**Background**

Concrete floor contractors still walk behind trowels, or ride on them, for hours while a slab sets. They need a four-rotor concrete troweling robot: battery-driven, steered by radio from the slab's edge, and able to finish a fresh floor with nobody standing on it.

**Goals**

- Trowel a lane at least 1.3 m wide between its outer edges.
- Drive and steer in any direction, leaving no mark but the trowels' own.
- Turn the rotors at any speed up to at least 115 rpm, with 5.5 kW of rated drive power in all.
- Set the blades from flat to at least 18 degrees, over the whole range within 12 seconds, with nobody stepping onto the slab.
- Work three hours on a charge in normal finishing.
- Answer the radio at 150 m.

**Constraints**

- Volume: 100 machines a year.
- Size: no more than 1.7 x 1.7 m in plan, for site hoists, and 0.6 m high, to pass under low services.
- Mass: 260 kg, so that it can go onto a slab early.
- Supply: 50.4 V nominal, to suit the contractors' chargers. No battery that is lifted by hand may exceed 25 kg.
- Floor: all four rotors must keep working where the slab's height changes by 20 mm across the machine.
- Lifting: by crane on a four-leg sling with legs of 1.5 m or more, allowing for a snatch of twice the weight.
- Safety: the blades stay within a guard all round. Emergency stops on the machine and on the remote act through two separate channels.
- Environment: cement slurry, splash, rain and hosing down.
- Maker: a plant-machinery builder with machining, fabrication, painting, electrical and assembly shops. It buys from foundries, forges, moulders, platers, gear cutters, rubber firms and electronics houses.

## Design

**What the slab allows**

The machine may leave no mark but the trowels' own. Drive wheels or tracks would leave ruts, so the blades carry all the weight and also move the machine. If a rotor leans, one side of its circle presses harder and the unbalanced friction pushes the machine sideways. Each rotor therefore needs four controlled motions: spin, lean about each of two axes, and blade pitch.

I add up the masses by group: chassis 55 kg, housings 22, rotors 34, gearmotors 50, cradles 40, gimbals with cylinders 28, batteries with racks 50, electrics 10 and links 6. That is 295 kg, above the 260 asked. I size everything for 295 kg, or 724 N a rotor.

**Two modules or one frame**

One rigid frame would hold all four rotors to one plane, and some would run on edge where the slab's slope changes across the machine. I split the machine into two modules of two rotors, joined by a bar across each end that is pinned to the middle of both modules. The pins are 780 mm apart, so a 20 mm change in height turns the bars 1.5 degrees. Rubber buffers centre the roll and steel blocks stop it at 3 degrees. The pins don't free one module to pitch against the other; there the bars themselves have to twist.

The left rotors sweep 676 mm and the right ones 627 mm. The lane is 338 + 780 + 313 = 1431 mm wide. A strip of 129 mm between the modules stays untouched in one pass, and the operator closes it by lapping.

I size the link for 430 N m on one stop. The stop is 100 mm out, so the pin carries 4.3 kN. At 30 mm from its seat that gives 4300 x 30 / 402 = 321 MPa in a 16 mm pin of 42CrMo4, which yields at 650 or more. In the far bar the moment crosses the bush holes: 430 000 / 4000 = 107 MPa, so that bar is solid 6061-T6. The near one is a slotted 6063 profile.

**Spin and lean**

A motor fixed to the deck would need a jointed, sliding shaft to a leaning rotor. I put motor and gearbox on the cradle that leans, so their leads flex and no drive shaft has to. A 1.4 kW servo at 3000 rpm gives 4.46 N m. At a friction of 0.6 and a mean blade radius of 0.22 m, a left rotor asks 724 x 0.6 x 0.22 = 96 N m. A ratio of 23 at 92 % would give only 94 N m, so I take 25: 4.46 x 25 x 0.92 = 103 N m at 120 rpm, 7 % above the 96 asked. That is little reserve on a draggy slab, so the controller takes back the lean when a motor passes its rated current. The gearbox is rated for 180 N m.

The cradle stands on a square gimbal ring, with spherical plain bearings on both axes. Moving a rotor's whole load to its tip takes 724 x 0.338 = 245 N m. Each ball-screw cylinder gives 2 kN on a 150 mm lever, which is 300 N m, and a brake holds it. Lean is limited to 5 degrees in the controller, and the cylinders bottom at 5.2.

That 300 N m also bends the rotor shaft: 300 000 / 2651 = 113 MPa at its 30 mm seat, before the keyway's notch. The stress reverses at every turn, so I still have to work out the fatigue strength at that notch before release. The two 32007 taper bearings stand face to face, which brings their load centres to some 50 mm apart. They take about 6 kN each, a small part of their static rating.

**Pitch without stepping on the slab**

A hand crank needs 11.3 turns a rotor, 45 in all, with somebody beside the machine on wet concrete. A positioning gearmotor on each pitch screw does it in 11.3 / 70 min = 9.7 s, while the rotors run. The crank stays under the lid for a power failure.

The screw lifts the tail of a fork. The fork presses a bearing and a plate down the hub's neck, and the plate pushes a 40 mm lever on each arm. The weight sits on the trailing edges, 60 mm behind the arms, and asks about 64 N m a rotor with drag and journal friction. That is 1.6 kN on the levers. With 70 N from the return springs and the fork's 80 to 90.2 leverage, the screw pulls 1.5 kN. At a friction of 0.15 an M10 thread and its shoulder ask about 3 N m, and the actuator gives 5. The thread locks itself, so holding takes no current.

**Pieces for a hundred machines**

At this volume I avoid tooling where a laser, brake or saw will do.

- Chassis: deck of 3 mm S235 sheet, with beams, struts and guards of sawn tube, welded in a jig and painted. The link seats are reamed after welding.
- Housing: 1.9 mm 5052 sheet, welded at bevelled corners, with bonded top panels.
- Levers, forks and horns: laser-cut S355. Gimbal rings and bearing blocks: milled 6061.
- Hubs: sand-cast ductile iron. Four bosses and a neck would waste much of a billet, and 400 a year pay for a pattern.
- Blades: 450 HB wear steel, riveted to S235 bars because welding would soften them.

Motors, gearboxes, cylinders, pitch actuators, drives, batteries and safety relays are bought.

**Power, leads and water**

At an estimated mean draw of 1.8 kW, three hours need 5.4 kWh, and one such pack would weigh some 36 kg. I use two of 50.4 V, 60 Ah and 20 kg, one on a rack in each module, and never join them. The pack's top stands 486 mm above the floor, over the switchgear and the motors' tails. Two loop cables join the modules, one for CAN and one for the stop channels; no power passes.

The motor leads are clamped on the rack and run in free loops to the leaning motors. Each tilt drive with its pitch actuator draws 2 x 3 + 1.3 = 7.3 A on a 10 A fuse. All three peaks together reach 13.6 A, which the fuse bears only for moments.

Foam collars close the deck round the bearing housings, bellows close it round the pitch rods, and each deck has five baffled drains.

**Assembly and service**

Chassis first, then the switchgear plate. Each spindle with its gimbal drops through the deck, followed by gearmotor, cylinders and pitch gear; the rotor is keyed on from below. Then come rack, lifting arches, drives and battery, and the housing goes over all of it. The links join the finished modules. With the pack out, a 268 x 180 mm hatch in the rack opens onto the switchgear. Two plugs under the lid, the loop's plug and seven screws free the housing, and it lifts off with the links in place.

**Check against the brief**

- Lane 1.3 m: met, 1431 mm, with the 129 mm strip to lap.
- Steering without marks: to be tested on a slab.
- 5.5 kW: met, 4 x 1.4 = 5.6 kW.
- 115 rpm: to be tested under load. The gearing gives 120 rpm, and 103 N m against the 96 that a left rotor asks. The friction is a guess and 115 rpm takes 2875 of the motor's 3000 rpm, so the test must include nearly empty packs.
- Pitch 18 degrees in 12 s: met, 20 degrees in 9.7 s. If blades seize and the actuator reaches 6 N m, I estimate 270 MPa in the fork's bracket. S235 would take a slight permanent set, so the bracket is folded from S355MC, which yields at 355.
- Three hours: to be tested. It holds up to a mean draw of 2 kW from new packs run flat, and their maker must say what ageing leaves of that; at 5.5 kW the packs last about an hour.
- Radio at 150 m: to be tested; the receiver is rated for 200 m.
- Size: met, 1530 x 1525 mm and about 535 mm high over the antenna.
- Mass 260 kg: missed, by about 35 kg (step 3).
- 50.4 V and 25 kg a pack: met, 20 kg.
- 20 mm across the machine: to be tested. A step between the modules takes 1.5 of the 3 degrees, but where one corner lies low the bars must twist. The load that the low rotor then keeps, and the bending in the link pins, have to be worked out first.
- Lifting: missed with only two legs taut. I estimate 207 MPa at the deck's open corners in a 2 g snatch with even legs at 45 degrees, against 235. The eyes lie 347 mm from the middle, so legs of 1.5 m hang 13 degrees off upright. Two of them pull 2 x cos 45 / cos 13 = 1.45 times as hard, which makes some 300 MPa. Unevenly loaded legs need stronger corners, then a proof lift (step 2).
- Guard: met in plan, missed against toes and from above. The closest blades turn 22 mm inside the guard's outer line, and 8 mm when leaned to the stops. The rail's underside is 60 mm above the floor, so it doesn't keep a toe out (step 1). Between housing and rail the blades lie open from above, in a gap 415 - 25 - 210 = 180 mm wide at the left module's sides and 762 - 25 - 533 = 204 mm at its ends, where a foot can drop in between the struts (step 1).
- Stops: met in layout, with a button on each module and the radio stop on two channels. Function to be tested. The rotors have no brake; the floor stops them.
- Slurry, splash and rain: to be tested.
- Hosing: missed at each housing's air inlet, whose filter is rated IP54, against splash but not jets. The two fan outlets' grilles have no stated rating. Inlets and outlets rated for jets (IPX5) must replace them, and a hosing test follows (step 4).

**Still to do**

None of this is in the model below yet. All five steps hold up its release.

1. Fit a stiff skirt outside the rails against toes. How low it may hang over an uneven slab has to be worked out, and whether it still stops a toe at full pitch, which lifts it by 60 x sin 20 - 25 x (1 - cos 20) = 19 mm with the arms 25 mm up. Close the gap over the blades with a grating.
2. Weld steel into the deck's corners in place of the plastic blocks, sized for two taut legs, and check the link pins for the twist that two diagonal legs give. The proof lift follows.
3. Ask the buyer whether 295 kg, plus skirt, grating and corners, may go onto the slab. I see no cheap way to shed 35 kg.
4. Fit air inlets and outlets rated for jets, then do the hosing test.
5. Work out the fatigue strength at the rotor shaft's keyway, and the low rotor's load and the link pins' bending where one corner lies low.

design.py (build123d, millimetres) builds the pieces and their assembly, and ends with product, the parts list, where each made piece names the folder of its shop programs. Its other words: bodies: what moves as one, the first standing still; joins: how the copies of a body hold; joints: a tree, each at 0 in the pose drawn; stops: copies that meet at the end of a range; loops: pins that close a linkage; couples: gears, screws, belts and cables; followers: pushed along until they touch; springs: their two ends; cables: drawn only; order: each copy with the way it comes from, and how far; show: about six seconds of the product at work; bends: pressed aside as the other moves; yearly: how many are made in a year; spec: the ratings, loads, sizes and flows of such a product; drives: what moves each axis. Part 1 of 5:

FILE: design.py
"""Four-rotor concrete troweling robot: two guarded modules, each on two gimballed rotors, joined by a link at each end."""

from math import asin, atan2, cos, degrees, radians, sin, sqrt, tan

from build123d import *


# ---- Stock thicknesses
SKIN_T, DECK_T, PLATE_T, DISC_T, LEVER_T, PAD_T, SLAB_T = 1.9, 3.04, 4.76, 6.35, 7.94, 9.53, 12.7

# ---- Modules and guards: the left module swings the larger rotors
MODULE_X = {"left": -350, "right": 430}
GUARD = {"left": (830, 1525, 180), "right": (670, 1460, 155)}  # width, length, corner cut
GUARD_TOP, RAIL, TUBE_WALL, TUBE_CORNER, RAIL_MITRE = 85, 25.4, 1.5, 2.25, 22.5
STRUT, STRUT_Y, OUTRIGGER_END = 15.875, (-317, 0, 317), 205
BEAM_W, BEAM_H, BEAM_X = 38.1, 19.05, 90
BEAM_L = 1056  # the end struts run on under the deck

# ---- Housing
HOOD_X, HOOD_Y, HOOD_Z, BEVEL = 210, 533, 115, 15  # half width, half length, lower edge, bevelled edges
EAVE_Z, ROOF_Z, ROOF_Y, SHOULDER_Y = 478, 521, 247, 320
LID_LEFT, LID_RIDGE, LID_KNEE_Z, LID_Y, HINGE_Z = -197, 95, 457, 245, 421
LEDGE_X, KEEPER_Z, WALL_FLANGE, WALL_LIP = -172, 499, 26, 20  # ledges under the lid and the top panels
BOW_Y, GASKET_T, GASKET_GAP, GASKET_W, GASKET_Y, BEVEL_GASKET_L = (228, 255), 5, 3.5, 10, 249, 134  # the foam is squeezed 30 %
LEDGE_Z, LID_SLOPE = ROOF_Z - SKIN_T - GASKET_GAP, atan2(ROOF_Z - LID_KNEE_Z, HOOD_X - LID_RIDGE)
BOW_RIDGE = LID_RIDGE - (ROOF_Z - LEDGE_Z) * tan(LID_SLOPE / 2)
SILL_Z, SILL_GASKET = 451, (8, 6)  # the right wall stands up behind the lid's skirt, which laps it by 29 on foam squeezed 26 %
LEAF_X = HOOD_X + SLAB_T
SKIRT_X = LEAF_X - DISC_T
HINGE_X, HINGE_Y, HINGE_OPEN, RIVET_Y, RIVET_Z = LEAF_X + 6, 150, 110, 15, 17  # hinges on the right wall
HINGE_T, HINGE_BAR_W, RIVET_HOLE, BOW_DEPTH = 2.75, 19.05, 4.2, 25
HINGE_RIVETS = [i * HINGE_Y + j * RIVET_Y for i in (-1, 1) for j in (-1, 1)]
LATCH_AT, LATCH_REACH = (-140, -110), 46
KEEPER_RAMP, KEEPER_LEAD = (-40, 7, 30), 6  # start, foot and end of the keeper's ramp along y from the latch, and its rise
PAN_X, PAN_Y, PAN_DEPTH, PAN_FLANGE, PAN_T = (-157, 78), 222, 18, 11, 1.21  # box section under the lid
ANTENNA_AT = (-128, 277)
HOOD_SCREW_Z, SIDE_SCREW_Y, LINK_SLOT = 140, (-420, 0, 420), 32  # six side screws carry the housing; it lifts off with the links in place
END_SCREW_Z, END_SCREW_HOLE = 128, 10  # a screw at the foot of each near wall, over the outer strut
SOCKET_X, SOCKET_Z, GLAND_Z, GLAND_OUT = 128, 282, (4, -30), 48
SOCKET_SCREW, SOCKET_BACK = (16, 51.5), 8  # size 16 B bulkhead housing: four M4 on 32 x 103
STOP_AT, RECEIVER_AT, RECEIVER_SCREW = (0, 400), (110, 420), 22  # stop button and radio receiver on the far wall
FAN_Y, FAN_Z, FAN_PITCH, FAN_SIDE, FAN_T, FAN_HOLE, FILTER_T = 355, 410, 105, 120, 38, 114, 10  # a fan over each motor, in the right wall
INLET_Z, INLET_SIZE, INLET_SCREW = 285, (300, 110), (160, 55)  # filtered inlet beside the battery and drives
JUNCTION_AT, JUNCTION_SIZE, JUNCTION_SCREW, JUNCTION_PLUGS = (110, 378), (100, 26, 40), 35, (-25, 25)  # the housing's leads end here, under the lid

# ---- Links
LINK_Z, LINK_SIDE, SLEEVE, SLEEVE_WALL, SLEEVE_CORNER, SLEEVE_L = 136, 31.75, 38.1, 3, 1, 50
LINK_SPAN = MODULE_X["right"] - MODULE_X["left"]
LINK_PIN_D, LINK_BUSH_D, LINK_COLLAR, LINK_CAP_D, LINK_CAP_T = 16, 20, 11, 36, 8
LINK_FLANGE_D, LINK_FLANGE_T, LINK_SEAT_L, LINK_STUD_D, LINK_STUD_L, LINK_THREAD = 25, 4, 20, 12, 12.5, 9.5  # the pin's flange, seat and threaded end
CROSS_T, CROSS_H, CROSS_L, CROSS_CHAMFER, CROSS_TAP = 19.05, 34.925, 218, 3.5, 14  # flat bar behind each end rim
BUFFER_D, BUFFER_H, BUFFER_OUT, BRACKET_W, BRACKET_SCREW_X, BRACKET_DROP = 40, 60, 3, 52, 17, 32
ROLL, ROLL_STOP = 3, (25.4, 19.05)  # steel stops under the bars
OVERHANG = {"near": SLEEVE_L / 2, "far": SOCKET_X + 32}  # the far bar runs on under buffers outboard of its pins

# ---- Deck
DECK_X, DECK_Y, DECK_RIM_Z, DECK_CORNER = 204, 527, 165, 24
DECK_TOP = HOOD_Z + DECK_T
ROTOR_Y, WELL_D, WELL_SEAL_D, ROD_WELL_D, FOAM_T, FOAM_GRIP = 385, 116, 150, 40, 12, 4
DRAIN_AT, DRAIN_D, BAFFLE_SIZE = (172, 498), 10, (30, 40, 12)  # a drain in each corner and one in the middle
TAPE_Z, TAPE_W, TAPE_T, TAPE_CORNER = 153, 12, 6, 11.5  # sponge round the rims, squeezed by a third; its sloping top leads the housing on
RIVET_NUT_D, RIVET_NUT_HEAD, RIVET_NUT_L, RIM_SHOULDER, RIM_SLOT = 9, 1.5, 16, 5, (14, 9)  # the housing clears the nuts by 2.6 and hangs on the screws' shoulders
LINK_Y = DECK_Y + LINK_COLLAR + SLEEVE / 2
BUFFER_Z = LINK_Z + LINK_SIDE / 2 + PLATE_T

# At full pitch, with both tilts on their hard stops, they clear rails and struts by 6.
BLADE_L, BLADE_W, BLADE_T, BAR_L, BAR_PITCH = {"left": 235, "right": 210}, 120, 2.28, 195, 35
BLADE_ROOT, BLADE_CORNER, BLADE_LIP, BLADE_LIP_ANGLE, BLADE_CLIP = 100, 15, 18, 15, (40, 30)  # the leading corners are cut back: across, along
BLADE_RIVETS = [s * y for y in (BAR_PITCH / 2, 69, 87) for s in (-1, 1)]  # a pair at each end, where a leaning rotor prises the blade off its bar
BLADE_RIVET_HOLE, BLADE_RIVET_HEAD = 6.1, 9.1
BAR_W, BAR_H, ARM_HEX, ARM_D = 19.05, 12.7, 20.637, 20
ARM_Z = BLADE_T + BAR_H + ARM_HEX / 2
PHASE = (50, 10, 30, 60)
HAND = (1, -1, -1, 1)  # neighbours turn opposite ways
HUB_R, HUB_H, HUB_BODY_R, HUB_BOSS_W, HUB_BORE, HUB_DRAFT = 63, 34, 40, 38, 30, 2
NECK_D, NECK_L, NECK_PLAY, NIPPLE_R = 45, 50, 0.1, 50  # the neck lengthens the hub's seat and guides the pressure plate
ARM_BUSH_D, ARM_BUSH_L, ARM_START, GROOVE_R, GROOVE_W, GROOVE_D = 24, 30, 24, 29.5, 6.5, 13
CAP_D, CAP_T, KEY_W, KEY_H, KEY_SINK, KEY_DEPTH = 36, 7, 8, 7, 4, 3.3
HUB_Z = ARM_Z - HUB_H / 2

# ---- Blade pitch
PITCH, CRANK, CRANK_PAD, CRANK_BOSS, CRANK_HEX = 20, 40, 17, 17.5, 20.9
HEIGHT_SCREW_Z, HEIGHT_SCREW_L, HEIGHT_HEAD, CROWN_R = 30, 25, 6.4, 15
CRANK_R = HUB_R + 0.5 + SLAB_T / 2
PLATE_D, PLATE_Z = 180, ARM_Z + HEIGHT_SCREW_Z + HEIGHT_HEAD
PLATE_DROP = CRANK * sin(radians(PITCH)) + (PLATE_Z - ARM_Z - CROWN_R) * (1 - cos(radians(PITCH)))
HEEL, HEEL_DROP, SPRING_D, SPRING_WIRE, SPRING_FREE = 29, 7, 18, 1.3, 55
SPRING_L = PLATE_Z - ARM_Z + HEEL_DROP
SPRING_PEG_D, SPRING_PEG_L = 14, 8
DRIVE_PIN_D, DRIVE_PIN_L, DRIVE_PIN_R, DRIVE_PIN_PLAY = 5, 35, 33, 0.5  # two pins in the plate slide in the hub, 9 deep at the least
PLATE_BORE, PLATE_BUSH_L, PLATE_FLANGE_D, PLATE_FLANGE_T, PLATE_SCREW_R = 54, 30, 78, 6, 34
WIPER_CORD, WIPER_GROOVE_D, WIPER_GROOVE_W, WIPER_Z = 1.5, 47.3, 2, (3, PLATE_BUSH_L - 3)
THRUST_BORE, THRUST_D, THRUST_H, THRUST_SEAT = 55, 80, 13, DISC_T + PLATE_FLANGE_T + 1  # 61911-2RS
COLLAR_D, COLLAR_HAT_D, COLLAR_RIM, COLLAR_DEPTH, COLLAR_H = 108, 87, 4, 18, 21
COLLAR_Z = PLATE_Z + THRUST_SEAT + THRUST_H - COLLAR_DEPTH
FORK_X, FORK_TIP_X, FORK_PIVOT, FORK_PIN_D, FORK_PIN_L = 55.5, 53, 80, 6, 35  # the tines taper, to rise into the bracket's bends
CHANNEL_T, CHANNEL_R = DISC_T, 1.2 * DISC_T  # plate and inside radius of the fork's bracket
PIVOT_D, PIVOT_L, PIVOT_SEAT_L = 8, 20, 14  # ISO 8735 dowels: having no heads, they pass the beams with both tilts on their stops
BUTTON_X, BUTTON_H, BUTTON_R, BUTTON_SHANK = 49, 4, 20, (4, 15)
FORK_LEAN = asin(PLATE_DROP / 2 / FORK_PIVOT)  # the fork swings as far below level as above, so that its pin keeps within 0.2 of the screw's axis
PIVOT_PIN_Z = COLLAR_Z + COLLAR_RIM + BUTTON_R - PLATE_DROP / 2 - (BUTTON_R - BUTTON_H - SLAB_T / 2) * cos(FORK_LEAN)
ROD_AT, ROD_D, ROD_LEAD, ROD_HEX, ROD_HEX_L, ROD_SHANK, ROD_THREAD = (-15, 170), 10, 1.5, 12.7, 163, 63, 48  # the hexagon takes a 1/2 inch socket
FORK_TAIL = ROD_AT[1] - FORK_PIVOT + 0.2
ROD_LIFT = 2 * FORK_TAIL * sin(FORK_LEAN)
FORK_PIN_Z = PIVOT_PIN_Z - ROD_LIFT / 2
ROD_BUSH_D, ROD_FLANGE_D, ROD_FLANGE_H, WAVE_GAP, LOCK_NUT_H = 16, 24, 5, 0.6, 11.4
NUT_D, NUT_EYE, NUT_END, NUT_TAP = 15.5, 6.6, 9, 41
BOOT_D, BOOT_T, BOOT_SQUEEZED, BOOT_SCREW, BOOT_RING_BORE = 86, 2, 1.6, 26, 62  # flange of the pull rod's bellows
BOOT_FOLDS, BOOT_ROOT_D, BOOT_CREST_D, BOOT_WALL = 4, 32, 54, 3  # inside sizes; the wall is measured across, and is 1 thick
CUFF_BORE, CUFF_SEAT_D, CUFF_D, CUFF_H, CUFF_DROP, BAND_W = 13.5, 14.5, 19, 6, 9, 4.6
STAY_T, STAY_SCREWS, STAY_EDGE, STAY_NECK_Y, STAY_PLAY = DISC_T, ((-30, 61), (0, 61)), 10, 90, 0.4
ACTUATOR_W, ACTUATOR_BACK, ACTUATOR_H, ACTUATOR_NOSE_H, ACTUATOR_STEP = 36, 90, 90, 30, 22  # its low nose passes under the rack, and leaves the hexagon's top free
ACTUATOR_SHAFT_D, ACTUATOR_SPIGOT_D, ACTUATOR_SPIGOT_H, ACTUATOR_TAP, ACTUATOR_SOCKET_Z = 20, 24, 4, 12, 36
ACTUATOR_WHEEL_D, ACTUATOR_WHEEL_W, ACTUATOR_PLAY = 30, 14, 0.1  # the output wheel on the hollow shaft
ACTUATOR_SCREWS = [(s * 10, -back) for s in (-1, 1) for back in (25, 75)]  # from the hollow shaft's axis
WINDER_D, WINDER_SHANK, WINDER_THROW, WINDER_GRIP, WINDER_AT, WINDER_CLIPS = 10, 200, 80, 85, (186, -180, 368), (-130, -30)

# ---- Gimbal
TILT, TILT_ARM, CYLINDER_L, STROKE = 5, 150, 190, 13.5
RING_X, RING_H, RING_BORE, RING_CORNER = 72, 32, 98, 6
PIN_D, PIN_SEAT, PIN_COLLAR_D, PIN_COLLAR_L = 20, 20, 24, 10
PRESS = 0.06  # turned pins, nuts and bushes are that much tight in their reamed holes
BALL_D, BALL_W, BALL_INNER_W, BALL_SPHERE, BEARING_GRIP = 35, 12, 16, 29, 0.02  # GE 20; seats are that much tight, half of it on the 20 pins
BALL_SEAT = BALL_D - BEARING_GRIP
BLOCK_AXIS, BLOCK_T, BLOCK_R, BLOCK_L, BLOCK_FOOT, BLOCK_SCREW, BLOCK_LIP_D = 32, 20, 25, 96, 23, 39, 31
DOWEL_D, DOWEL_L, DOWEL_OUT, DOWEL_PLAY = 6, 14, 5, 0.3  # one under each block
BLOCK_FACE = RING_X + PIN_COLLAR_L + (BALL_INNER_W - BALL_W) / 2
BLOCK_MID = BLOCK_FACE + BLOCK_T / 2
GIMBAL_Z = DECK_TOP + PAD_T + BLOCK_AXIS
LEVER_SCREWS, LEVER_MID = (-56, 40), RING_X + LEVER_T / 2
CLEVIS_PIN_D, CLEVIS_W, CLEVIS_GAP = 10, 20, 10  # ISO 8140 clevis, size 10
ANCHOR_Z = GIMBAL_Z + CYLINDER_L
POST_TOE_L, POST_TOE_H, POST_THROAT_R, POST_NECK_R = 110, 14, 40, 30  # the cylinder post's toe: its reach past the pin, and its height at the throat

# ---- Spindle and drive
CRADLE_Z, CRADLE_RECESS, SPIGOT_D = GIMBAL_Z + BLOCK_AXIS, 2, 55
CRADLE_TOP = CRADLE_Z + SLAB_T
QUILL_D, QUILL_Z, QUILL_SCREW, SEAL_D, SEAL_W, QUILL_LIP = 88, 100, 26.5, 52, 7, 12
QUILL_L = CRADLE_Z + CRADLE_RECESS - QUILL_Z
CUP_SHOULDER_D, CUP_SEAT_L, PUNCH_D, PUNCH_R = 55, 15, 3, 29.3  # two holes take a pin punch behind the lower cup
SHAFT_D, TAPER_D, TAPER_W, SHIM_T = 35, 62, 18, 0.5  # 32007; the shim is chosen for 0.03 to 0.08 of end play
SHAFT_Z, SHAFT_COLLAR_D, STUB_D, SHAFT_L = HUB_Z + CAP_T + 0.5, 42, 25, 296
HUB_KEY, STUB_KEY = (38, 63), (250, 50)  # middle above the shaft's foot, length
GEAR_H, GEAR_OFFSET, GEAR_FACE, GEAR_RATIO = 112, 63, 95, 25
GEAR_SCREWS = [(x, s * y) for x, y in ((-56, 56), (30, 60)) for s in (-1, 1)]
HORN_SCREWS = [(x, z) for x in (-40, 15) for z in (40, 90)]
MOTOR_SIDE, MOTOR_L, MOTOR_SCREW, MOTOR_FLANGE = 110, 204, 46, 12
TERMINAL_BACK, TERMINAL_SIZE, MOTOR_GLAND_H = 56, (48, 12, 56), 14  # terminal box on the motor's top, behind its face
MOTOR_GLANDS = [(2, -15), (-18, -5), (2, 5), (-18, 15)]  # three phases and the encoder: across the motor, and back from the box's middle
MOTOR_Z = CRADLE_TOP + GEAR_H / 2

# ---- Battery and electrics
RACK_X, RACK_Y, RACK_Z, RACK_FOOT, RACK_SCREW = 150, 186, 357, 32, (168, 150)
HATCH_SIZE = (268, 180)  # with the pack lifted out, all switchgear lies open under the lid
ARCH_X, ARCH_Y, ARCH_LEG, ARCH_TAB_W = 180, 193, 32, 36  # outer edge and face, and the widths of a leg and a tab
EYE_X, EYE_Z, EYE_D = 100, 450, 30  # for a 1/2 t shackle; it stands inboard, so that the module's weight offsets the sling's inward pull
ARCH_FOOT, ARCH_TAB = (ARCH_X - ARCH_LEG / 2, ARCH_Y + 19), (120, 171)  # its screws in the deck and in the rack
BATTERY_SIZE, BATTERY_X, BATTERY_SCREW = (300, 320, 126), -15, (70, 172)
BATTERY_PAD_AT, BATTERY_PAD_SIZE, BATTERY_PAD_T, BATTERY_BOSS = (105, 150), (50, 18), 4, 3.2  # bosses under the pack's feet stop the pads' squeeze at 20 %
GUIDE_AT, GUIDE_D, GUIDE_H, GUIDE_CONE, GUIDE_TAP = (30, 174), 24, 55, 25, 20  # off the pack's middle, so that it goes in one way only
DOCK_AT, DOCK_SIZE, DOCK_PLUG, DOCK_SCREW, DOCK_LEAD = (-70, -120), (96, 44, 22), (80, 28, 20), 55, 2
DRIVE_Z, SPIN_DRIVE_Y, TILT_DRIVE_Y, DRIVE_SCREW_Z = 290, 35, -135, 48
RELAY_AT, RELAY_SIZE, RELAY_SCREW = (120, 184), (96, 100, 23), 56
CORE_D, SIGNAL_D = 7, 4.5  # a fine-stranded single core of 10 mm2, and the board's leads
MOTOR_LEADS = [(CORE_D, -15), (CORE_D, -5), (CORE_D, 5), (6, 15)]  # diameter, and place in the clamp
CLAMP_AT, CLAMP_SIZE, CLAMP_CAP_H, CLAMP_EAR, CLAMP_SCREW, CLAMP_GRIP = (175, 275), (16, 64, 38), 9, 5.5, 26, 0.3
LOOP_R, LOOP_RISE, LOOP_X = 45, 57, 148  # the slack loop over each motor
LEAD_D, LEAD_OUT, PITCH_LEAD_Z = 5, 8, 230  # the cylinders' and the pitch actuator's leads pass that far outside the arch's leg
EDGE_CLIP_SIZE, EDGE_CLIP_REACH, EDGE_CLIP_GRIP = (24, 10, 12), 11, 0.04
MOUNT_AT, MOUNT_H = (119, 100), 15
PANEL_Z = DECK_TOP + MOUNT_H
PANEL_TOP = PANEL_Z + PLATE_T
DEVICES = {"Contactor": (-100, 44, 32), "Fuse holder": (-100, -42, 22), "Converter": (-47, 0, 50), "Distribution block": (0, 0, 37), "Control box": (84, 6, 86)}  # x, y, screws each way along y
FUSE_TAP, CONVERTER_POLES = (0, 10), {"out": (0, -34), "plus": (-8, 34), "minus": (8, 34)}
BOX_SIZE, BOX_WALL, BOX_POST, BOX_SCREW, BOX_COVER_T, BOX_BOSS_H = (100, 160, 53), 3, 12, (44.5, 74.5), 4, 5  # sealed case of the control board
BOX_GASKET, BOX_GASKET_GAP, GROMMET_D, GROMMET_Z = 2, 1.4, 12, 40
BOX_ENTRIES = {"supply": (-1, -42), "battery": (-1, -59), "near": (-1, 42), "safety": (1, -42), "far": (1, -20), "housing": (1, 42)}  # side and place of each lead's grommet
BOARD_X, BOARD_SIZE, BOARD_SCREW, BOARD_T = -1, (84, 130), (37, 60), 1.6  # in the box
BOARD_Z = BOX_WALL + BOX_BOSS_H
BOARD_PLUGS = {"supply": (-31, -42), "battery": (-31, 20), "near": (-31, 42), "safety": (33, -42), "far": (33, -20), "housing": (33, 42)}

# ---- Standard fasteners: pitch, cap head, button head, across flats, nut height
THREAD = {3: (0.5, 5.5, 5.7, 5.5, 2.4), 4: (0.7, 7, 7.6, 7, 3.2), 5: (0.8, 8.5, 9.5, 8, 4.7), 6: (1, 10, 10.5, 10, 5.2),
          8: (1.25, 13, 14, 13, 6.8), 10: (1.5, 16, 17.5, 16, 8.4), 12: (1.75, 18, 21, 18, 10.8), 16: (1, 24, 28, 24, 14.8)}
CLEAR = {3: 3.4, 4: 4.5, 5: 5.5, 6: 6.6, 8: 9, 10: 11}
PAD_SINK, CRADLE_SINK, LEVER_SINK, HUB_SINK = 11.2, 13.4, 17.9, 22.4  # countersinks for ISO 10642 M5, M6, M8 and M10
QUILL_TAP, LEVER_TAP, HUB_TAP, LINK_TAP, PAD_TAP = 20, 24, 30, 20, 14  # depths of the blind tapped holes
CLINCH = {4: (5.4, 7.9, 2), 5: (6.4, 8.7, 2), 6: (8.7, 11, 4), 8: (10.5, 12.7, 5.5)}  # hole, body, height

BASE = (Align.CENTER, Align.CENTER, Align.MIN)
TOP = (Align.CENTER, Align.CENTER, Align.MAX)
SIGNS = (-1, 1)
UP, DOWN = (0, 0, 1), (0, 0, -1)


def corners(x, y):
    return [(i * x, j * y) for i in SIGNS for j in SIGNS]


def facing(point, way):
    """The place at a point whose z axis looks that way."""
    return Plane(point, z_dir=way).location


def roof_z(y):
    """Height of the top panels' outer face."""
    return ROOF_Z - (ROOF_Z - EAVE_Z) * (abs(y) - ROOF_Y) / (HOOD_Y - BEVEL - ROOF_Y)


ROOF_SLOPE = atan2(ROOF_Z - EAVE_Z, HOOD_Y - BEVEL - ROOF_Y)


def on_roof(x, y, under=0):
    """The place on a top panel, square to it."""
    return Pos(x, y, roof_z(y)) * Rot(-degrees(ROOF_SLOPE) * y / abs(y), 0, 0) * Pos(0, 0, -under)


# ================================================================ Features

def turned(outline):
    """Revolves an outline of (diameter, z) about z."""
    with BuildPart() as body:
        with BuildSketch(Plane.XZ):
            Polygon(*[(d / 2, z) for d, z in outline], align=None)
        revolve(axis=Axis.Z)
    return body.part


def drill(at, way, d, depth, point=False, sink=0):
    """The room that a drill takes from a point on, with its cone if blind, and a 90 degree countersink."""
    mouth = [(sink, 0), (d, (sink - d) / 2)] if sink else [(d, 0)]
    core = d - THREAD[d][0] if point == "tap" else d
    floor = [(d, depth - 4), (core, depth - 4), (core, depth)] if point == "tap" else [(d, depth)]
    return facing(at, way) * turned([(0, 0), *mouth, *floor, (0, depth + 0.3 * core * bool(point))])


def rounded(outline):
    """A face from corners (x, y) or (x, y, radius)."""
    with BuildSketch() as sketch:
        Polygon(*[p[:2] for p in outline], align=None)
        for x, y, radius in (p for p in outline if len(p) == 3):
            fillet(sketch.vertices().sort_by_distance((x, y, 0))[0], radius)
    return sketch.sketch


def folded(panels, bends, t, r):
    """A piece of sheet t thick. Panels: its flat faces on one side, anticlockwise as seen from there; bends: pairs of panels that meet, inside radius r."""
    panels = [[Vector(p) for p in panel] for panel in panels]
    normals = [sum((a.cross(b) for a, b in zip(p, p[1:] + p[:1])), Vector()).normalized() for p in panels]
    flats, lines = list(panels), []
    for i, j in bends:
        along = normals[i].cross(normals[j]).normalized()
        root = min(panels[j], key=lambda p: abs((p - panels[i][0]).dot(normals[i])))
        convex = sum((p - root).dot(normals[i]) for p in panels[j]) < 0
        angle = normals[i].get_angle(normals[j])
        setback = (r + t * convex) * tan(radians(angle / 2))
        inward = {i: normals[i].cross(along) * (1 if convex else -1), j: normals[j].cross(along) * (-1 if convex else 1)}
        for k, way in inward.items():
            reach = [(p, (p - root).dot(way) - setback) for p in flats[k]]
            flats[k] = []
            for (a, da), (b, db) in zip(reach, reach[1:] + reach[:1]):
                flats[k] += [a] * (da >= 0) + ([a + (b - a) * (da / (da - db))] if da * db < 0 else [])
        lines.append((i, root, along, inward, setback, convex, angle))
    solids = [Solid.extrude(Face(Wire.make_polygon(flat)), -t * n) for flat, n in zip(flats, normals)]
    for i, root, along, inward, setback, convex, angle in lines:
        spans = [[(p - root).dot(along) for p in flats[k] if abs((p - root).dot(way) - setback) < 1e-4] for k, way in inward.items()]
        a, b = (root + inward[i] * setback + along * s for s in (max(map(min, spans)), min(map(max, spans))))
        edge = Face(Wire.make_polygon([a, b, b - normals[i] * t, a - normals[i] * t]))
        solids.append(Solid.revolve(edge, angle, Axis(a + normals[i] * (-r - t if convex else r), along)))
    return solids[0].fuse(*solids[1:]).clean()


def section(profile, y0, y1, t, r):
    """Sheet bent to a profile of (x, z), lying to the right of it, from y0 to y1."""
    panels = [[(xa, y0, za), (xb, y0, zb), (xb, y1, zb), (xa, y1, za)] for (xa, za), (xb, zb) in zip(profile, profile[1:])]
    return folded(panels, [(k, k + 1) for k in range(len(panels) - 1)], t, r)


def tube(w, h, length, start=0, end=0, wall=TUBE_WALL, corner=TUBE_CORNER):
    """Rectangular tube about z, w along x; each end is mitred by so many degrees across x."""
    with BuildPart() as piece:
        with BuildSketch(Plane.XY.offset(-length / 2 - w)):
            RectangleRounded(w, h, corner)
            if corner > wall:
                RectangleRounded(w - 2 * wall, h - 2 * wall, corner - wall, mode=Mode.SUBTRACT)
            else:
                Rectangle(w - 2 * wall, h - 2 * wall, mode=Mode.SUBTRACT)
        extrude(amount=length + 2 * w)
        split(bisect_by=Plane((0, 0, -length / 2), z_dir=(-tan(radians(start)), 0, 1)))
        split(bisect_by=Plane((0, 0, length / 2), z_dir=(tan(radians(end)), 0, -1)))
    return piece.part


def piece(shape):
    """A shape as a piece of its own, built in place."""
    with BuildPart() as built:
        add(shape)
    return built.part


# ================================================================ Chassis and guard

def rail_length(side, kind):
    """Length of a guard rail along its middle."""
    width, length, cut = GUARD[side]
    return {"side": length - 2 * cut, "end": width - 2 * cut, "corner": cut * sqrt(2)}[kind] - RAIL * tan(radians(RAIL_MITRE))


def strut_line(side, kind):
    """Where a strut's middle starts under the deck and ends on the rail: (distance out, height) twice."""
    if kind == "side":
        return (OUTRIGGER_END, HOOD_Z - STRUT / 2), (GUARD[side][0] / 2 - RAIL, GUARD_TOP - RAIL / 2)
    return (BEAM_L / 2, HOOD_Z - BEAM_H / 2), (GUARD[side][1] / 2 - RAIL, GUARD_TOP - RAIL / 2)


def strut_slope(side, kind):
    (a, za), (b, zb) = strut_line(side, kind)
    return degrees(atan2(za - zb, b - a))


def rail_cut(side, kind):
    return RAIL, RAIL, rail_length(side, kind), -RAIL_MITRE, RAIL_MITRE


def strut_cut(side, kind):
    (a, _), (b, _) = strut_line(side, kind)
    slope = strut_slope(side, kind)
    return *((STRUT, STRUT) if kind == "side" else (BEAM_H, BEAM_W)), (b - a) / cos(radians(slope)), -slope, -slope


# Section, length and mitres of every sawn tube
TUBES = {
    **{f"{side.title()} {kind} rail": rail_cut(side, kind) for side in GUARD for kind in ("side", "corner", "end")},
    **{f"{side.title()} {kind} strut": strut_cut(side, kind) for side in GUARD for kind in ("side", "end")},
    "Outrigger": (STRUT, STRUT, OUTRIGGER_END - BEAM_X - BEAM_W / 2, 0, 0),
    "Beam": (BEAM_H, BEAM_W, BEAM_L, 0, 0),
}


def make_tube(name):
    return tube(*TUBES[name])


def both_rotors(points):
    """Points given from the near rotor's axis, and their twins at the far rotor, on the deck."""
    return [(s * x, s * (y - ROTOR_Y)) for x, y in points for s in SIGNS]


DECK_NUTS = corners(*RACK_SCREW) + corners(*MOUNT_AT)
RIM_NUTS = [(Vector(s * DECK_X, y, HOOD_SCREW_Z), Vector(s, 0, 0)) for s in SIGNS for y in SIDE_SCREW_Y]  # where, and the way out
LINK_SEATS = [(Vector(0, s * DECK_Y, LINK_Z), Vector(0, s, 0)) for s in SIGNS]
END_SCREWS = [(s * BEAM_X, -DECK_Y, END_SCREW_Z) for s in SIGNS]
BOOT_SCREWS = both_rotors([(ROD_AT[0] + x, ROD_AT[1] + y) for x, y in corners(BOOT_SCREW, BOOT_SCREW)])
DRAINS = [(0, 0), *corners(*DRAIN_AT)]


def make_deck():
    """Tray with a well for each rotor and each pitch rod, and five drains"""
    x, y, c, z = DECK_X, DECK_Y, DECK_CORNER, HOOD_Z
    floor = [(-x, c - y), (-x, y - c), (c - x, y), (x - c, y), (x, y - c), (x, c - y), (x - c, -y), (c - x, -y)]
    rims = [[(*b, z), (*a, z), (*a, DECK_RIM_Z), (*b, DECK_RIM_Z)] for a, b in zip(floor[::2], floor[1::2])]
    under_pads = both_rotors([(s * BLOCK_MID, k * BLOCK_SCREW) for s in SIGNS for k in (-1, 0, 1)])
    holes = [(both_rotors([(0, 0)]), WELL_D), (both_rotors([ROD_AT]), ROD_WELL_D), (under_pads, 10), (DRAINS, DRAIN_D),
             (BOOT_SCREWS, CLINCH[4][0]), (DECK_NUTS, CLINCH[6][0]), (corners(*ARCH_FOOT), CLINCH[8][0])]
    with BuildPart() as deck:
        add(folded([[(*p, z) for p in floor], *rims], [(0, k) for k in range(1, 5)], DECK_T, DECK_T))
        for spots, d in holes:
            with Locations(*[(*p, DECK_TOP) for p in spots]):
                Hole(d / 2, DECK_T)
        for spots, d in ((LINK_SEATS, LINK_PIN_D), (RIM_NUTS, RIVET_NUT_D)):
            add([drill(at, -out, d, DECK_T) for at, out in spots], mode=Mode.SUBTRACT)
        add([drill(at, (0, 1, 0), CLEAR[6], DECK_T) for at in END_SCREWS], mode=Mode.SUBTRACT)
    return deck.part


def make_drain_baffle():
    """Open-ended channel welded under a drain: water runs out, and the rotors' splash can't reach the hole"""
    w, length, h = BAFFLE_SIZE
    return piece(section([(w / 2, 0), (w / 2, -h), (-w / 2, -h), (-w / 2, 0)], -length / 2, length / 2, SKIN_T, SKIN_T))


CORNER_END = 0.2 - DECK_CORNER
CORNER_SECTION = [(0, CORNER_END), (0, -TAPE_CORNER), (-TAPE_CORNER, 0), (CORNER_END, 0), (CORNER_END, CORNER_END + 8), (CORNER_END + 8, CORNER_END)]


def make_corner_block():
    """Bedded in sealant, it closes a corner between the deck's rims and carries the foam round it"""
    with BuildPart() as block:
        with BuildSketch():
            Polygon(*CORNER_SECTION, align=None)
        extrude(amount=DECK_RIM_Z - DECK_TOP)
    return block.part


def make_block_pad():
    """Seat of a bearing block, over the beam; its holes are drilled in one jig after welding"""
    with BuildPart() as pad:
        with BuildSketch():
            RectangleRounded(BLOCK_T + 8, BLOCK_L + 14, 3)
            with GridLocations(0, 2 * BLOCK_SCREW, 1, 2):
                Circle(4, mode=Mode.SUBTRACT)
            Circle(DOWEL_D / 2, mode=Mode.SUBTRACT)
        extrude(amount=PAD_T)
    return pad.part


def make_cylinder_post():
    """Anchor of the main tilt cylinder; the pin is at the origin. Its toe runs under the lever to the block's pad, and spares the beam the cylinder's moment"""
    foot = DECK_TOP - ANCHOR_Z
    toe = [(42, foot + POST_TOE_H, POST_THROAT_R), (-POST_TOE_L, foot + PAD_T, 4), (-POST_TOE_L, foot)]
    with BuildPart() as post:
        with BuildSketch():
            add(rounded([(-12, -12, 11), (42, -12, POST_NECK_R), *toe, (112, foot), (82, -12, 15), (10, 12, 20), (-12, 12, 11)]))
            Circle(CLEVIS_PIN_D / 2, mode=Mode.SUBTRACT)
        extrude(amount=LEVER_T)
    return post.part


def roll_stop_seat(side):
    """Height of an end strut's top under the link."""
    (a, z), slope = strut_line(side, "end")[0], radians(strut_slope(side, "end"))
    return z + BEAM_H / 2 / cos(slope) - (LINK_Y - a) * tan(slope)


ROLL_STOP_Z = LINK_Z - LINK_SIDE / 2 / cos(radians(ROLL)) - (BEAM_X + ROLL_STOP[1] / 2) * tan(radians(ROLL))


def make_roll_stop(side):
    """Block on an end strut, which the link meets at the end of its roll; its top is at z = 0"""
    with BuildPart() as stop:
        Box(*ROLL_STOP, 20, align=TOP)
        split(bisect_by=Plane((0, 0, roll_stop_seat(side) - ROLL_STOP_Z), z_dir=(tan(radians(strut_slope(side, "end"))), 0, 1)))
    return stop.part


CROSS_SEAT = (0, 0, LINK_Z - DECK_TOP)
CROSS_TAPS = [(x, 0, z - DECK_TOP) for x, _, z in END_SCREWS]


def make_cross_member():
    """Carries a link pin's load to both beams. Welded into the corner of rim and floor, then reamed with the rim from outside"""
    with BuildPart() as member:
        Box(CROSS_L, CROSS_T, CROSS_H, align=(Align.CENTER, Align.MIN, Align.MIN))
        chamfer(member.edges().filter_by(Axis.X).sort_by_distance((0, 0, 0))[0], CROSS_CHAMFER)
        add(drill(CROSS_SEAT, (0, 1, 0), LINK_PIN_D, CROSS_T), mode=Mode.SUBTRACT)
        add([drill(at, (0, 1, 0), 6, CROSS_TAP, "tap") for at in CROSS_TAPS], mode=Mode.SUBTRACT)
    return member.part


# ================================================================ Housing

RECEIVER_SCREWS = [(RECEIVER_AT[0], RECEIVER_AT[1] + s * RECEIVER_SCREW) for s in SIGNS]


def end_wall_holes(inboard, near):
    """Round holes (x, z, diameter) of an end wall, as seen from outside."""
    x = inboard * SOCKET_X
    holes = [(x + s * BRACKET_SCREW_X, BUFFER_Z + BUFFER_H - BRACKET_DROP, CLINCH[5][0]) for s in SIGNS]
    if near:
        return holes + [(x + dx, SOCKET_Z + dz, CLINCH[4][0]) for dx, dz in corners(*SOCKET_SCREW)] + [(-inboard * BEAM_X, END_SCREW_Z, END_SCREW_HOLE)]
    return holes + [(*STOP_AT, 22.3)] + [(*p, CLEAR[4]) for p in RECEIVER_SCREWS if inboard < 0]


def make_end_wall(inboard, near):
    """End wall with three bevels, a lip under the top panel and a slot for the link; the near ones have a window for the socket."""
    x, y, z, gap = HOOD_X - BEVEL, -HOOD_Y, EAVE_Z - BEVEL, 2.5
    edge, lap = (under_roof(y) - z) / (1 - tan(ROOF_SLOPE)), BEVEL - SKIN_T / 2
    face = [(-x, y, HOOD_Z), (x, y, HOOD_Z), (x, y, z), (-x, y, z)]
    brow = [(gap - x, y, z), (x - gap, y, z), (x + edge - gap, y + edge, z + edge), (gap - x - edge, y + edge, z + edge)]
    inner = (y + edge + WALL_LIP, under_roof(y + edge + WALL_LIP))
    lip = [brow[3], brow[2], (HOOD_X - WALL_FLANGE, *inner), (WALL_FLANGE - HOOD_X, *inner)]
    cheeks = [[(s * x, y, HOOD_Z), (s * (x + lap), y + lap, HOOD_Z), (s * (x + lap), y + lap, z + lap - 2 * gap), (s * x, y, z - gap)][::s] for s in SIGNS]
    with BuildPart() as wall:
        add(folded([face, brow, lip, *cheeks], [(1, 2), (0, 1), (0, 3), (0, 4)], SKIN_T, SKIN_T))
        with BuildSketch(Plane.XZ.offset(HOOD_Y)):
            with Locations((0, HOOD_Z)):
                SlotCenterToCenter(2 * (LINK_Z - HOOD_Z), LINK_SLOT, rotation=90)
            for hx, hz, d in end_wall_holes(inboard, near):
                with Locations((hx, hz)):
                    Circle(d / 2)
            if near:
                with Locations((inboard * SOCKET_X, SOCKET_Z)):
                    RectangleRounded(36, 86, 2)
        extrude(amount=-SKIN_T, mode=Mode.SUBTRACT)
    return wall.part


WALL_Y = HOOD_Y - BEVEL  # the side walls end against the bevels


def under_roof(y):
    return roof_z(y) - SKIN_T / cos(ROOF_SLOPE)


def roof_flange(side, end, inner):
    """The flange of a side wall that carries a top panel."""
    plan = (HOOD_X, WALL_Y - 4), (HOOD_X, inner), (HOOD_X - WALL_FLANGE, inner), (HOOD_X - WALL_FLANGE, WALL_Y - WALL_LIP - 2)
    return [(side * x, end * y, under_roof(y)) for x, y in plan][::-side * end]


def side_wall_holes(side):
    """Slots whose upper edges rest on the rim screws' shoulders."""
    with BuildPart() as slots:
        with BuildSketch(Plane.YZ.offset(side * HOOD_X)), Locations(*[(y, HOOD_SCREW_Z + 4 - RIM_SLOT[1] / 2) for y in SIDE_SCREW_Y]):
            SlotOverall(*RIM_SLOT)
        extrude(amount=-side * SKIN_T)
    return slots.part


def make_left_wall():
    """Plain wall; its middle flange carries the gasket and the latch's keeper, whose ramp draws the lid down."""
    x, knee = -HOOD_X, ROOF_Y + (under_roof(ROOF_Y) - LEDGE_Z) / tan(ROOF_SLOPE)
    face = [(x, WALL_Y, HOOD_Z), (x, -WALL_Y, HOOD_Z), (x, -WALL_Y, under_roof(WALL_Y)), (x, -knee, LEDGE_Z), (x, knee, LEDGE_Z), (x, WALL_Y, under_roof(WALL_Y))]
    ledge = [(x, 3 - knee, LEDGE_Z), (LEDGE_X, 3 - knee, LEDGE_Z), (LEDGE_X, knee - 3, LEDGE_Z), (x, knee - 3, LEDGE_Z)]
    a, foot, b = (LATCH_AT[1] + y for y in KEEPER_RAMP)
    keeper = [(LEDGE_X, y, z) for y, z in ((a, LEDGE_Z), (a, KEEPER_Z + KEEPER_LEAD), (foot, KEEPER_Z), (b, KEEPER_Z), (b, LEDGE_Z))]
    with BuildPart() as wall:
        add(folded([face, ledge, keeper, *[roof_flange(-1, s, knee + 3) for s in SIGNS]], [(1, 2), (0, 1), (0, 3), (0, 4)], SKIN_T, SKIN_T))
        add(side_wall_holes(-1), mode=Mode.SUBTRACT)
    return wall.part


FAN_SCREWS = [(s * FAN_Y + y, FAN_Z + z) for s in SIGNS for y, z in corners(FAN_PITCH / 2, FAN_PITCH / 2)]
INLET_SCREWS = [(y, INLET_Z + z) for y, z in corners(*INLET_SCREW)]
JUNCTION_SCREWS = [(JUNCTION_AT[0] + s * JUNCTION_SCREW, JUNCTION_AT[1]) for s in SIGNS]
CLIP_SCREWS = [(y, WINDER_AT[2]) for y in WINDER_CLIPS]


def make_right_wall():
    """Wall with two shoulders, notched for the lid."""
    x = HOOD_X
    half = [(WALL_Y, HOOD_Z), (WALL_Y, under_roof(WALL_Y)), (SHOULDER_Y + 1, under_roof(SHOULDER_Y + 1)), (SHOULDER_Y, roof_z(SHOULDER_Y) - 3), (GASKET_Y, LID_KNEE_Z - 1.6), (GASKET_Y, SILL_Z)]
    face = [(x, y, z) for y, z in half] + [(x, -y, z) for y, z in half[::-1]]
    with BuildPart() as wall:
        add(folded([face, *[roof_flange(1, s, SHOULDER_Y + 14) for s in SIGNS]], [(0, 1), (0, 2)], SKIN_T, SKIN_T))
        add(side_wall_holes(1), mode=Mode.SUBTRACT)
        with BuildSketch(Plane.YZ.offset(HOOD_X)):
            with Locations(*[(s * FAN_Y, FAN_Z) for s in SIGNS]):
                Circle(FAN_HOLE / 2)
            with Locations((0, INLET_Z)):
                RectangleRounded(*INLET_SIZE, 10)
            with Locations(*FAN_SCREWS, *INLET_SCREWS, *JUNCTION_SCREWS, *CLIP_SCREWS):
                Circle(CLEAR[4] / 2)
            with Locations(*[(y, HINGE_Z - RIVET_Z) for y in HINGE_RIVETS]):
                Circle(RIVET_HOLE / 2)
        extrude(amount=-SKIN_T, mode=Mode.SUBTRACT)
    return wall.part


def make_bow():
    """Rib under each end of the lid: its upper flanges carry the gasket, and the end ones are welded to the walls"""
    x, w, low, foot = HOOD_X - SKIN_T, BOW_Y[1] - BOW_Y[0], LEDGE_Z - BOW_DEPTH, HINGE_Z - 26
    slope = lambda at: (at, LEDGE_Z - (at - BOW_RIDGE) * tan(LID_SLOPE))
    knee, inner = slope(x)[1], x - BOW_DEPTH
    web = [(-x, low), (-x, LEDGE_Z), slope(BOW_RIDGE), slope(x), (x, foot), (inner, foot), (inner, slope(inner)[1] - BOW_DEPTH / cos(LID_SLOPE)), (BOW_RIDGE - BOW_DEPTH * tan(LID_SLOPE / 2), low)]
    edges = [((-x, low), (-x, LEDGE_Z - 6)), ((LEDGE_X - 2 * SKIN_T, LEDGE_Z), (BOW_RIDGE - 1.5, LEDGE_Z)), (slope(BOW_RIDGE + 1.5), slope(x - 3)), ((x, knee - 3.5), (x, foot))]
    flanges = [[(xa, 0, za), (xb, 0, zb), (xb, w, zb), (xa, w, za)] for (xa, za), (xb, zb) in edges]
    return piece(folded([[(a, w, z) for a, z in web], *flanges], [(0, k) for k in range(1, 5)], SKIN_T, SKIN_T))


def make_top_panel(end, antenna=False):
    """Sloping panel over a rotor; a facet leads from its right shoulder down to the lid's bevel."""
    spot = lambda x, y: (x, end * y, roof_z(y))
    ridge, shoulder = spot(LID_RIDGE, ROOF_Y), spot(HOOD_X, SHOULDER_Y)
    top = [spot(-HOOD_X, WALL_Y + 1), spot(HOOD_X, WALL_Y + 1), shoulder, ridge, spot(-HOOD_X, ROOF_Y)]
    facet = [ridge, shoulder, (HOOD_X, end * ROOF_Y, LID_KNEE_Z)]
    with BuildPart() as panel:
        add(folded([top[::-end], facet[::-end]], [(0, 1)], SKIN_T, SKIN_T))
        if antenna:
            with Locations(on_roof(*ANTENNA_AT)):
                Hole(8.2, SKIN_T)
    return panel.part


def make_lid():
    """Its slope runs on over the wall, and its skirt sheds the water outside it."""
    knee = LID_KNEE_Z - (SKIRT_X - HOOD_X) * tan(LID_SLOPE)
    with BuildPart() as lid:
        add(section([(LID_LEFT, ROOF_Z), (LID_RIDGE, ROOF_Z), (SKIRT_X, knee), (SKIRT_X, HINGE_Z + 1)], -LID_Y, LID_Y, SKIN_T, SKIN_T))
        with Locations((*LATCH_AT, ROOF_Z)):
            Hole(8.15, SKIN_T)
        add([drill((SKIRT_X, y, HINGE_Z + RIVET_Z), (-1, 0, 0), RIVET_HOLE, SKIN_T) for y in HINGE_RIVETS], mode=Mode.SUBTRACT)
    return lid.part


def make_lid_pan():
    """Bonded under the lid, it closes a box that doesn't twist, so that the one latch draws down the far corner too"""
    (x0, x1), z = PAN_X, ROOF_Z - SKIN_T
    with BuildPart() as pan:
        add(section([(x0 - PAN_FLANGE, z), (x0, z), (x0, z - PAN_DEPTH), (x1, z - PAN_DEPTH), (x1, z), (x1 + PAN_FLANGE, z)], -PAN_Y, PAN_Y, PAN_T, SKIN_T))
        with Locations((*LATCH_AT, z - PAN_DEPTH)):
            Hole(9, PAN_T)
    return pan.part


def make_lid_gasket():
    """Foam on the ledge and the bows, drawn unsqueezed"""
    x0, x1, y, w = LID_LEFT + 2, BOW_RIDGE, GASKET_Y, GASKET_W
    with BuildPart() as gasket:
        with BuildSketch():
            Polygon((x0, -y), (x1, -y), (x1, w - y), (x0 + w, w - y), (x0 + w, y - w), (x1, y - w), (x1, y), (x0, y), align=None)
        extrude(amount=GASKET_T)
    return gasket.part

def strip(length, w, t):
    """A strip of foam or rubber, from the origin along x."""
    with BuildPart() as flat:
        Box(length, w, t, align=(Align.MIN, Align.CENTER, Align.MIN))
    return flat.part


def make_bevel_gasket():
    """Carries the lid's gasket on down a bow's slope and over the wall's edge, drawn unsqueezed"""
    return strip(BEVEL_GASKET_L, GASKET_W, GASKET_T)


def make_sill_gasket():
    """Foam between the wall and the lid's skirt, from one bevel gasket to the other, drawn unsqueezed"""
    return strip(2 * GASKET_Y, *SILL_GASKET)


HINGE_BAR_L = 2 * BOW_Y[0] - 4


def make_hinge_bar():
    """Bonded and riveted between lid and hinges: it spreads the load of their stops along the sheet"""
    with BuildPart() as bar:
        with BuildSketch():
            RectangleRounded(HINGE_BAR_W, HINGE_BAR_L, 2)
            with Locations(*[(0, y) for y in HINGE_RIVETS]):
                Circle(RIVET_HOLE / 2, mode=Mode.SUBTRACT)
        extrude(amount=DISC_T)
    return bar.part


def make_hinge_rail():
    """Flat bar, bonded and riveted on the wall: it sets the hinges out to the lid's skirt"""
    with BuildPart() as rail:
        Box(HINGE_BAR_W, HINGE_BAR_L, SLAB_T, align=BASE)
        with Locations(*[(0, y, SLAB_T) for y in HINGE_RIVETS]):
            Hole(RIVET_HOLE / 2)
    return rail.part


def make_latch_cam():
    """Tongue on the latch's 8 mm square"""
    with BuildPart() as cam:
        with BuildSketch():
            with Locations((10 - (LATCH_REACH + 10) / 2, 0)):
                SlotOverall(LATCH_REACH + 10, 20)
            Rectangle(8.2, 8.2, mode=Mode.SUBTRACT)
        extrude(amount=PLATE_T)
    return cam.part


# ================================================================ Links
# They are sized for 430 N m of roll on one stop, 4.3 kN on its pin: both side tilts leaning one way, or a 2 g snatch on sling legs at 45 degrees.

SLOT = [(4, 0), (4, 2.2), (8, 2.2), (8, 4.5), (3.5, 9.5)]  # half of a slot 8: (across, deep)
LINK_SECTION = [
    ((Vector(x, LINK_SIDE / 2 - deep).rotate(Axis.Z, turn)).X, (Vector(x, LINK_SIDE / 2 - deep).rotate(Axis.Z, turn)).Y)
    for turn in (0, 90, 180, 270) for x, deep in [(LINK_SIDE / 2 - 1.5, 0), *SLOT, *[(-a, b) for a, b in SLOT[::-1]], (1.5 - LINK_SIDE / 2, 0)]
]


FAR_PAD_TAPS = [(s * (LINK_SPAN / 2 + SOCKET_X), LINK_SIDE / 2, 0) for s in SIGNS]


def make_link_bar(end):
    """The near bar is a slotted profile. The far one is solid, since the moment of an inward roll crosses its bush holes (107 MPa)"""
    with BuildPart() as bar:
        with BuildSketch(Plane.YZ):
            if end == "near":
                Polygon(*LINK_SECTION, align=None)
            else:
                Rectangle(LINK_SIDE, LINK_SIDE)
        extrude(amount=LINK_SPAN / 2 + OVERHANG[end], both=True)
        with GridLocations(LINK_SPAN, 0, 2, 1):
            Cylinder(LINK_BUSH_D / 2, LINK_SIDE, mode=Mode.SUBTRACT)
        if end == "far":
            add([drill(at, (0, -1, 0), 5, PAD_TAP, "tap") for at in FAR_PAD_TAPS], mode=Mode.SUBTRACT)
    return bar.part


def make_link_sleeve():
    with BuildPart() as sleeve:
        add(tube(SLEEVE, SLEEVE, SLEEVE_L, wall=SLEEVE_WALL, corner=SLEEVE_CORNER))
        Cylinder(LINK_BUSH_D / 2, SLEEVE, rotation=(90, 0, 0), mode=Mode.SUBTRACT)
    return sleeve.part


LINK_BUSH_COLLAR = LINK_COLLAR - LINK_FLANGE_T
LINK_BUSH_L = LINK_BUSH_COLLAR + SLEEVE
LINK_BUSH_OUT = [(27, 0), (28, 0.5), (28, LINK_BUSH_COLLAR), (LINK_BUSH_D + PRESS, LINK_BUSH_COLLAR), (LINK_BUSH_D + PRESS, LINK_BUSH_L - 1), (LINK_BUSH_D - 0.6, LINK_BUSH_L)]


def make_link_bush():
    """Its collar keeps the link off the wall"""
    return turned([(LINK_PIN_D, 0), *LINK_BUSH_OUT, (LINK_PIN_D + 1, LINK_BUSH_L), (LINK_PIN_D, LINK_BUSH_L - 0.5)])


LINK_SHANK, LINK_TIP = LINK_COLLAR + SLEEVE + 0.5, -LINK_SEAT_L - LINK_STUD_L
LINK_STUD = [(LINK_STUD_D - 2.4, LINK_TIP), (LINK_STUD_D, LINK_TIP + 1.2), (LINK_STUD_D, -LINK_SEAT_L), (LINK_PIN_D - 1, -LINK_SEAT_L), (LINK_PIN_D - 0.02, 0.5 - LINK_SEAT_L), (LINK_PIN_D - 0.02, 0)]
LINK_JOURNAL = [(LINK_PIN_D - 0.1, LINK_FLANGE_T), (LINK_PIN_D - 0.1, LINK_SHANK - 0.8), (LINK_PIN_D - 1.7, LINK_SHANK)]


def make_link_pin():
    """Flanged stub: it slides into its seat from outside, and a nut draws it against the rim, where z = 0"""
    with BuildPart() as pin:
        add(turned([(0, LINK_TIP), *LINK_STUD, (LINK_FLANGE_D, 0), (LINK_FLANGE_D, LINK_FLANGE_T), *LINK_JOURNAL, (0, LINK_SHANK)]))
        add(drill((0, 0, LINK_SHANK), DOWN, 8, LINK_TAP, "tap"), mode=Mode.SUBTRACT)
    return pin.part


LINK_CAP = [(LEVER_SINK, LINK_CAP_T), (LINK_CAP_D - 4, LINK_CAP_T), (LINK_CAP_D, LINK_CAP_T - 2), (LINK_CAP_D, 0), (CLEAR[8], 0), (CLEAR[8], LINK_CAP_T - (LEVER_SINK - CLEAR[8]) / 2)]


def make_link_cap():
    """Seats on the pin's end and leaves the link 0.5 of play."""
    return turned(LINK_CAP)


BUFFER_Y = LINK_Y + BUFFER_OUT


def make_buffer_bracket():
    """Angle on the end wall; the buffer hangs under its flat leg."""
    out = BUFFER_Y - HOOD_Y
    with BuildPart() as bracket:
        add(section([(0, -BRACKET_DROP - 12), (0, DECK_T), (out + BUFFER_D / 2, DECK_T)], -BRACKET_W / 2, BRACKET_W / 2, DECK_T, DECK_T))
        add([drill((0, s * BRACKET_SCREW_X, -BRACKET_DROP), (1, 0, 0), CLEAR[5], DECK_T) for s in SIGNS], mode=Mode.SUBTRACT)
        add(drill((out, 0, 0), UP, CLEAR[8], DECK_T), mode=Mode.SUBTRACT)
    return bracket.part


def make_buffer_pad():
    with BuildPart() as pad:
        with BuildSketch(), Locations((0, BUFFER_OUT)):
            RectangleRounded(BRACKET_W, BUFFER_D, 3)
        extrude(amount=PLATE_T)
        add(drill((0, 0, PLATE_T), DOWN, CLEAR[5], PLATE_T, sink=PAD_SINK), mode=Mode.SUBTRACT)
    return pad.part


# ================================================================ Rotor

def make_blade(side):
    """Flat trailing edge, turned-up leading edge; turned end for end it serves the other hand."""
    y, x, (across, along), lip = BLADE_L[side] / 2, BLADE_W / 2, BLADE_CLIP, radians(BLADE_LIP_ANGLE)
    knee, nose = (x - BLADE_LIP, y - along * (1 - BLADE_LIP / across), 0), (x - BLADE_LIP * (1 - cos(lip)), y - along, BLADE_LIP * sin(lip))
    panels = [half + [(a, -b, z) for a, b, z in half[::-1]] for half in ([(-x, y, 0), (x - across, y, 0), knee], [knee, nose])]
    with BuildPart() as blade:
        add(folded(panels, [(0, 1)], BLADE_T, 2 * BLADE_T + 0.2))
        ends = blade.edges().filter_by(lambda e: e.geom_type == GeomType.LINE and abs(e.length - BLADE_T) < 0.01).sort_by(Axis.X)
        fillet(ends[:2] + ends[-2:], BLADE_CORNER)
        add([drill((0, at, 0), UP, BLADE_RIVET_HOLE, BLADE_T, sink=BLADE_RIVET_HEAD) for at in BLADE_RIVETS], mode=Mode.SUBTRACT)
    return blade.part


def make_blade_bar():
    """Backs the blade nearly from end to end."""
    with BuildPart() as bar:
        Box(BAR_W, BAR_L, BAR_H, align=BASE)
        with GridLocations(0, BAR_PITCH, 1, 3):
            Cylinder(4, BAR_H, align=BASE, mode=Mode.SUBTRACT)
        add([drill((0, at, BAR_H), DOWN, BLADE_RIVET_HOLE, BAR_H, sink=BLADE_RIVET_HEAD) for at in BLADE_RIVETS], mode=Mode.SUBTRACT)
    return bar.part


def make_blade_rivet():
    """As set and ground flush at both ends; its head is lower than a standard one, to seat within the blade"""
    hole, head, grip = BLADE_RIVET_HOLE, BLADE_RIVET_HEAD, BLADE_T + BAR_H
    return turned([(0, 0), (head, 0), (hole, (head - hole) / 2), (hole, grip - (head - hole) / 2), (head, grip), (0, grip)])


def blade_middle(side):
    return BLADE_ROOT + BLADE_L[side] / 2


def arm_length(side):
    return blade_middle(side) + BAR_PITCH + 12 - ARM_START


def arm_holes(side):
    """The three blade screws, along the arm."""
    return [blade_middle(side) + k * BAR_PITCH - ARM_START for k in (-1, 0, 1)]


# Pressing in closes the bush by 0.04 and leaves the journal 0.06 of play.
JOURNAL_L, JOURNAL_D, GROOVE_Z = CRANK_R - SLAB_T / 2 - ARM_START, ARM_D - 0.1, GROOVE_R - GROOVE_W / 2 - ARM_START
JOURNAL = [(JOURNAL_D - 1, 0), (JOURNAL_D, 0.5), (JOURNAL_D, GROOVE_Z), (GROOVE_D, GROOVE_Z), (GROOVE_D, GROOVE_Z + GROOVE_W), (JOURNAL_D, GROOVE_Z + GROOVE_W), (JOURNAL_D, JOURNAL_L)]


def make_arm(side):
    """Hexagon bar with a journal and a groove for the retaining screw."""
    with BuildPart() as arm:
        add(turned([(0, 0), *JOURNAL, (0, JOURNAL_L)]))
        with BuildSketch(Plane.XY.offset(JOURNAL_L)):
            RegularPolygon(ARM_HEX / 2, 6, major_radius=False)
        extrude(amount=arm_length(side) - JOURNAL_L)
        add([drill((0, -ARM_HEX, z), (0, 1, 0), CLEAR[8], 2 * ARM_HEX) for z in arm_holes(side)], mode=Mode.SUBTRACT)
    return arm.part


def make_pitch_lever():
    """Sits on the arm's hexagon, with a set screw, and a tang on its heel for the return spring; turned over it serves the other hand"""
    b, foot, seat, tang = CRANK_BOSS, -16, -HEEL_DROP, 3.5
    heel = [(-b, seat, 2), (tang - HEEL, seat), (tang - HEEL, seat + 7, 2), (-tang - HEEL, seat + 7, 2), (-tang - HEEL, seat), (-HEEL - 10, seat, 1), (-HEEL - 10, foot, 4)]
    with BuildPart() as lever:
        with BuildSketch():
            add(rounded([(b - 2, foot, 12), (b + 5, 3, 6), (CRANK + 10, 3, 3), (CRANK + 10, CRANK_PAD, 2), (-b, CRANK_PAD, 10), *heel]))
            RegularPolygon(CRANK_HEX / 2, 6, major_radius=False, mode=Mode.SUBTRACT)
        extrude(amount=SLAB_T / 2, both=True)
        add([drill((x, CRANK_PAD, 0), (0, -1, 0), d, CRANK_PAD) for x, d in ((0, 6), (CRANK, 8))], mode=Mode.SUBTRACT)
    return lever.part


def make_return_spring():
    """Between the lever's tang and the pressure plate's peg: it lifts the plate and lays the blade flat"""
    return turned([(SPRING_D - 2 * SPRING_WIRE, 0), (SPRING_D, 0), (SPRING_D, SPRING_L), (SPRING_D - 2 * SPRING_WIRE, SPRING_L)])


def hub_casting(stock):
    """The spider as cast, parted at the arms' height, with stock on its machined faces."""
    with BuildPart() as casting:
        with BuildSketch() as plan:
            Circle(HUB_BODY_R)
            for turn in (0, 90):
                Rectangle(2 * (HUB_R + max(stock, 2)), HUB_BOSS_W, rotation=turn)
            fillet(plan.vertices().filter_by(lambda v: Vector(v).length < HUB_BODY_R + 1), 8)
        extrude(amount=HUB_H / 2 + stock, both=True, taper=HUB_DRAFT)
    return casting.part


HUB_KEY_TURN, ARM_POCKET_D, ARM_POCKET_R, NECK_TOP = 45, ARM_D + 0.5, ARM_START - 1, HUB_H / 2 + NECK_L
NECK = [(NECK_D - 1.2, NECK_TOP), (NECK_D - NECK_PLAY, NECK_TOP - 1.5), (NECK_D - NECK_PLAY, HUB_H / 2 + 1), (NECK_D + 2, HUB_H / 2)]
HUB_MOUTH = [(HUB_BORE + 1, NECK_TOP), (HUB_BORE, NECK_TOP - 0.5)]
NIPPLES = [(Vector(NIPPLE_R, HUB_BOSS_W / 2).rotate(Axis.Z, turn), Vector(0, -1).rotate(Axis.Z, turn)) for turn in (0, 90, 180, 270)]
NIPPLE_TAP = (HUB_BOSS_W - ARM_BUSH_D) / 2 + 0.5
DRIVE_PINS = [(s * DRIVE_PIN_R * sin(radians(HUB_KEY_TURN)), -s * DRIVE_PIN_R * cos(radians(HUB_KEY_TURN))) for s in SIGNS]  # between the arms, square to the key
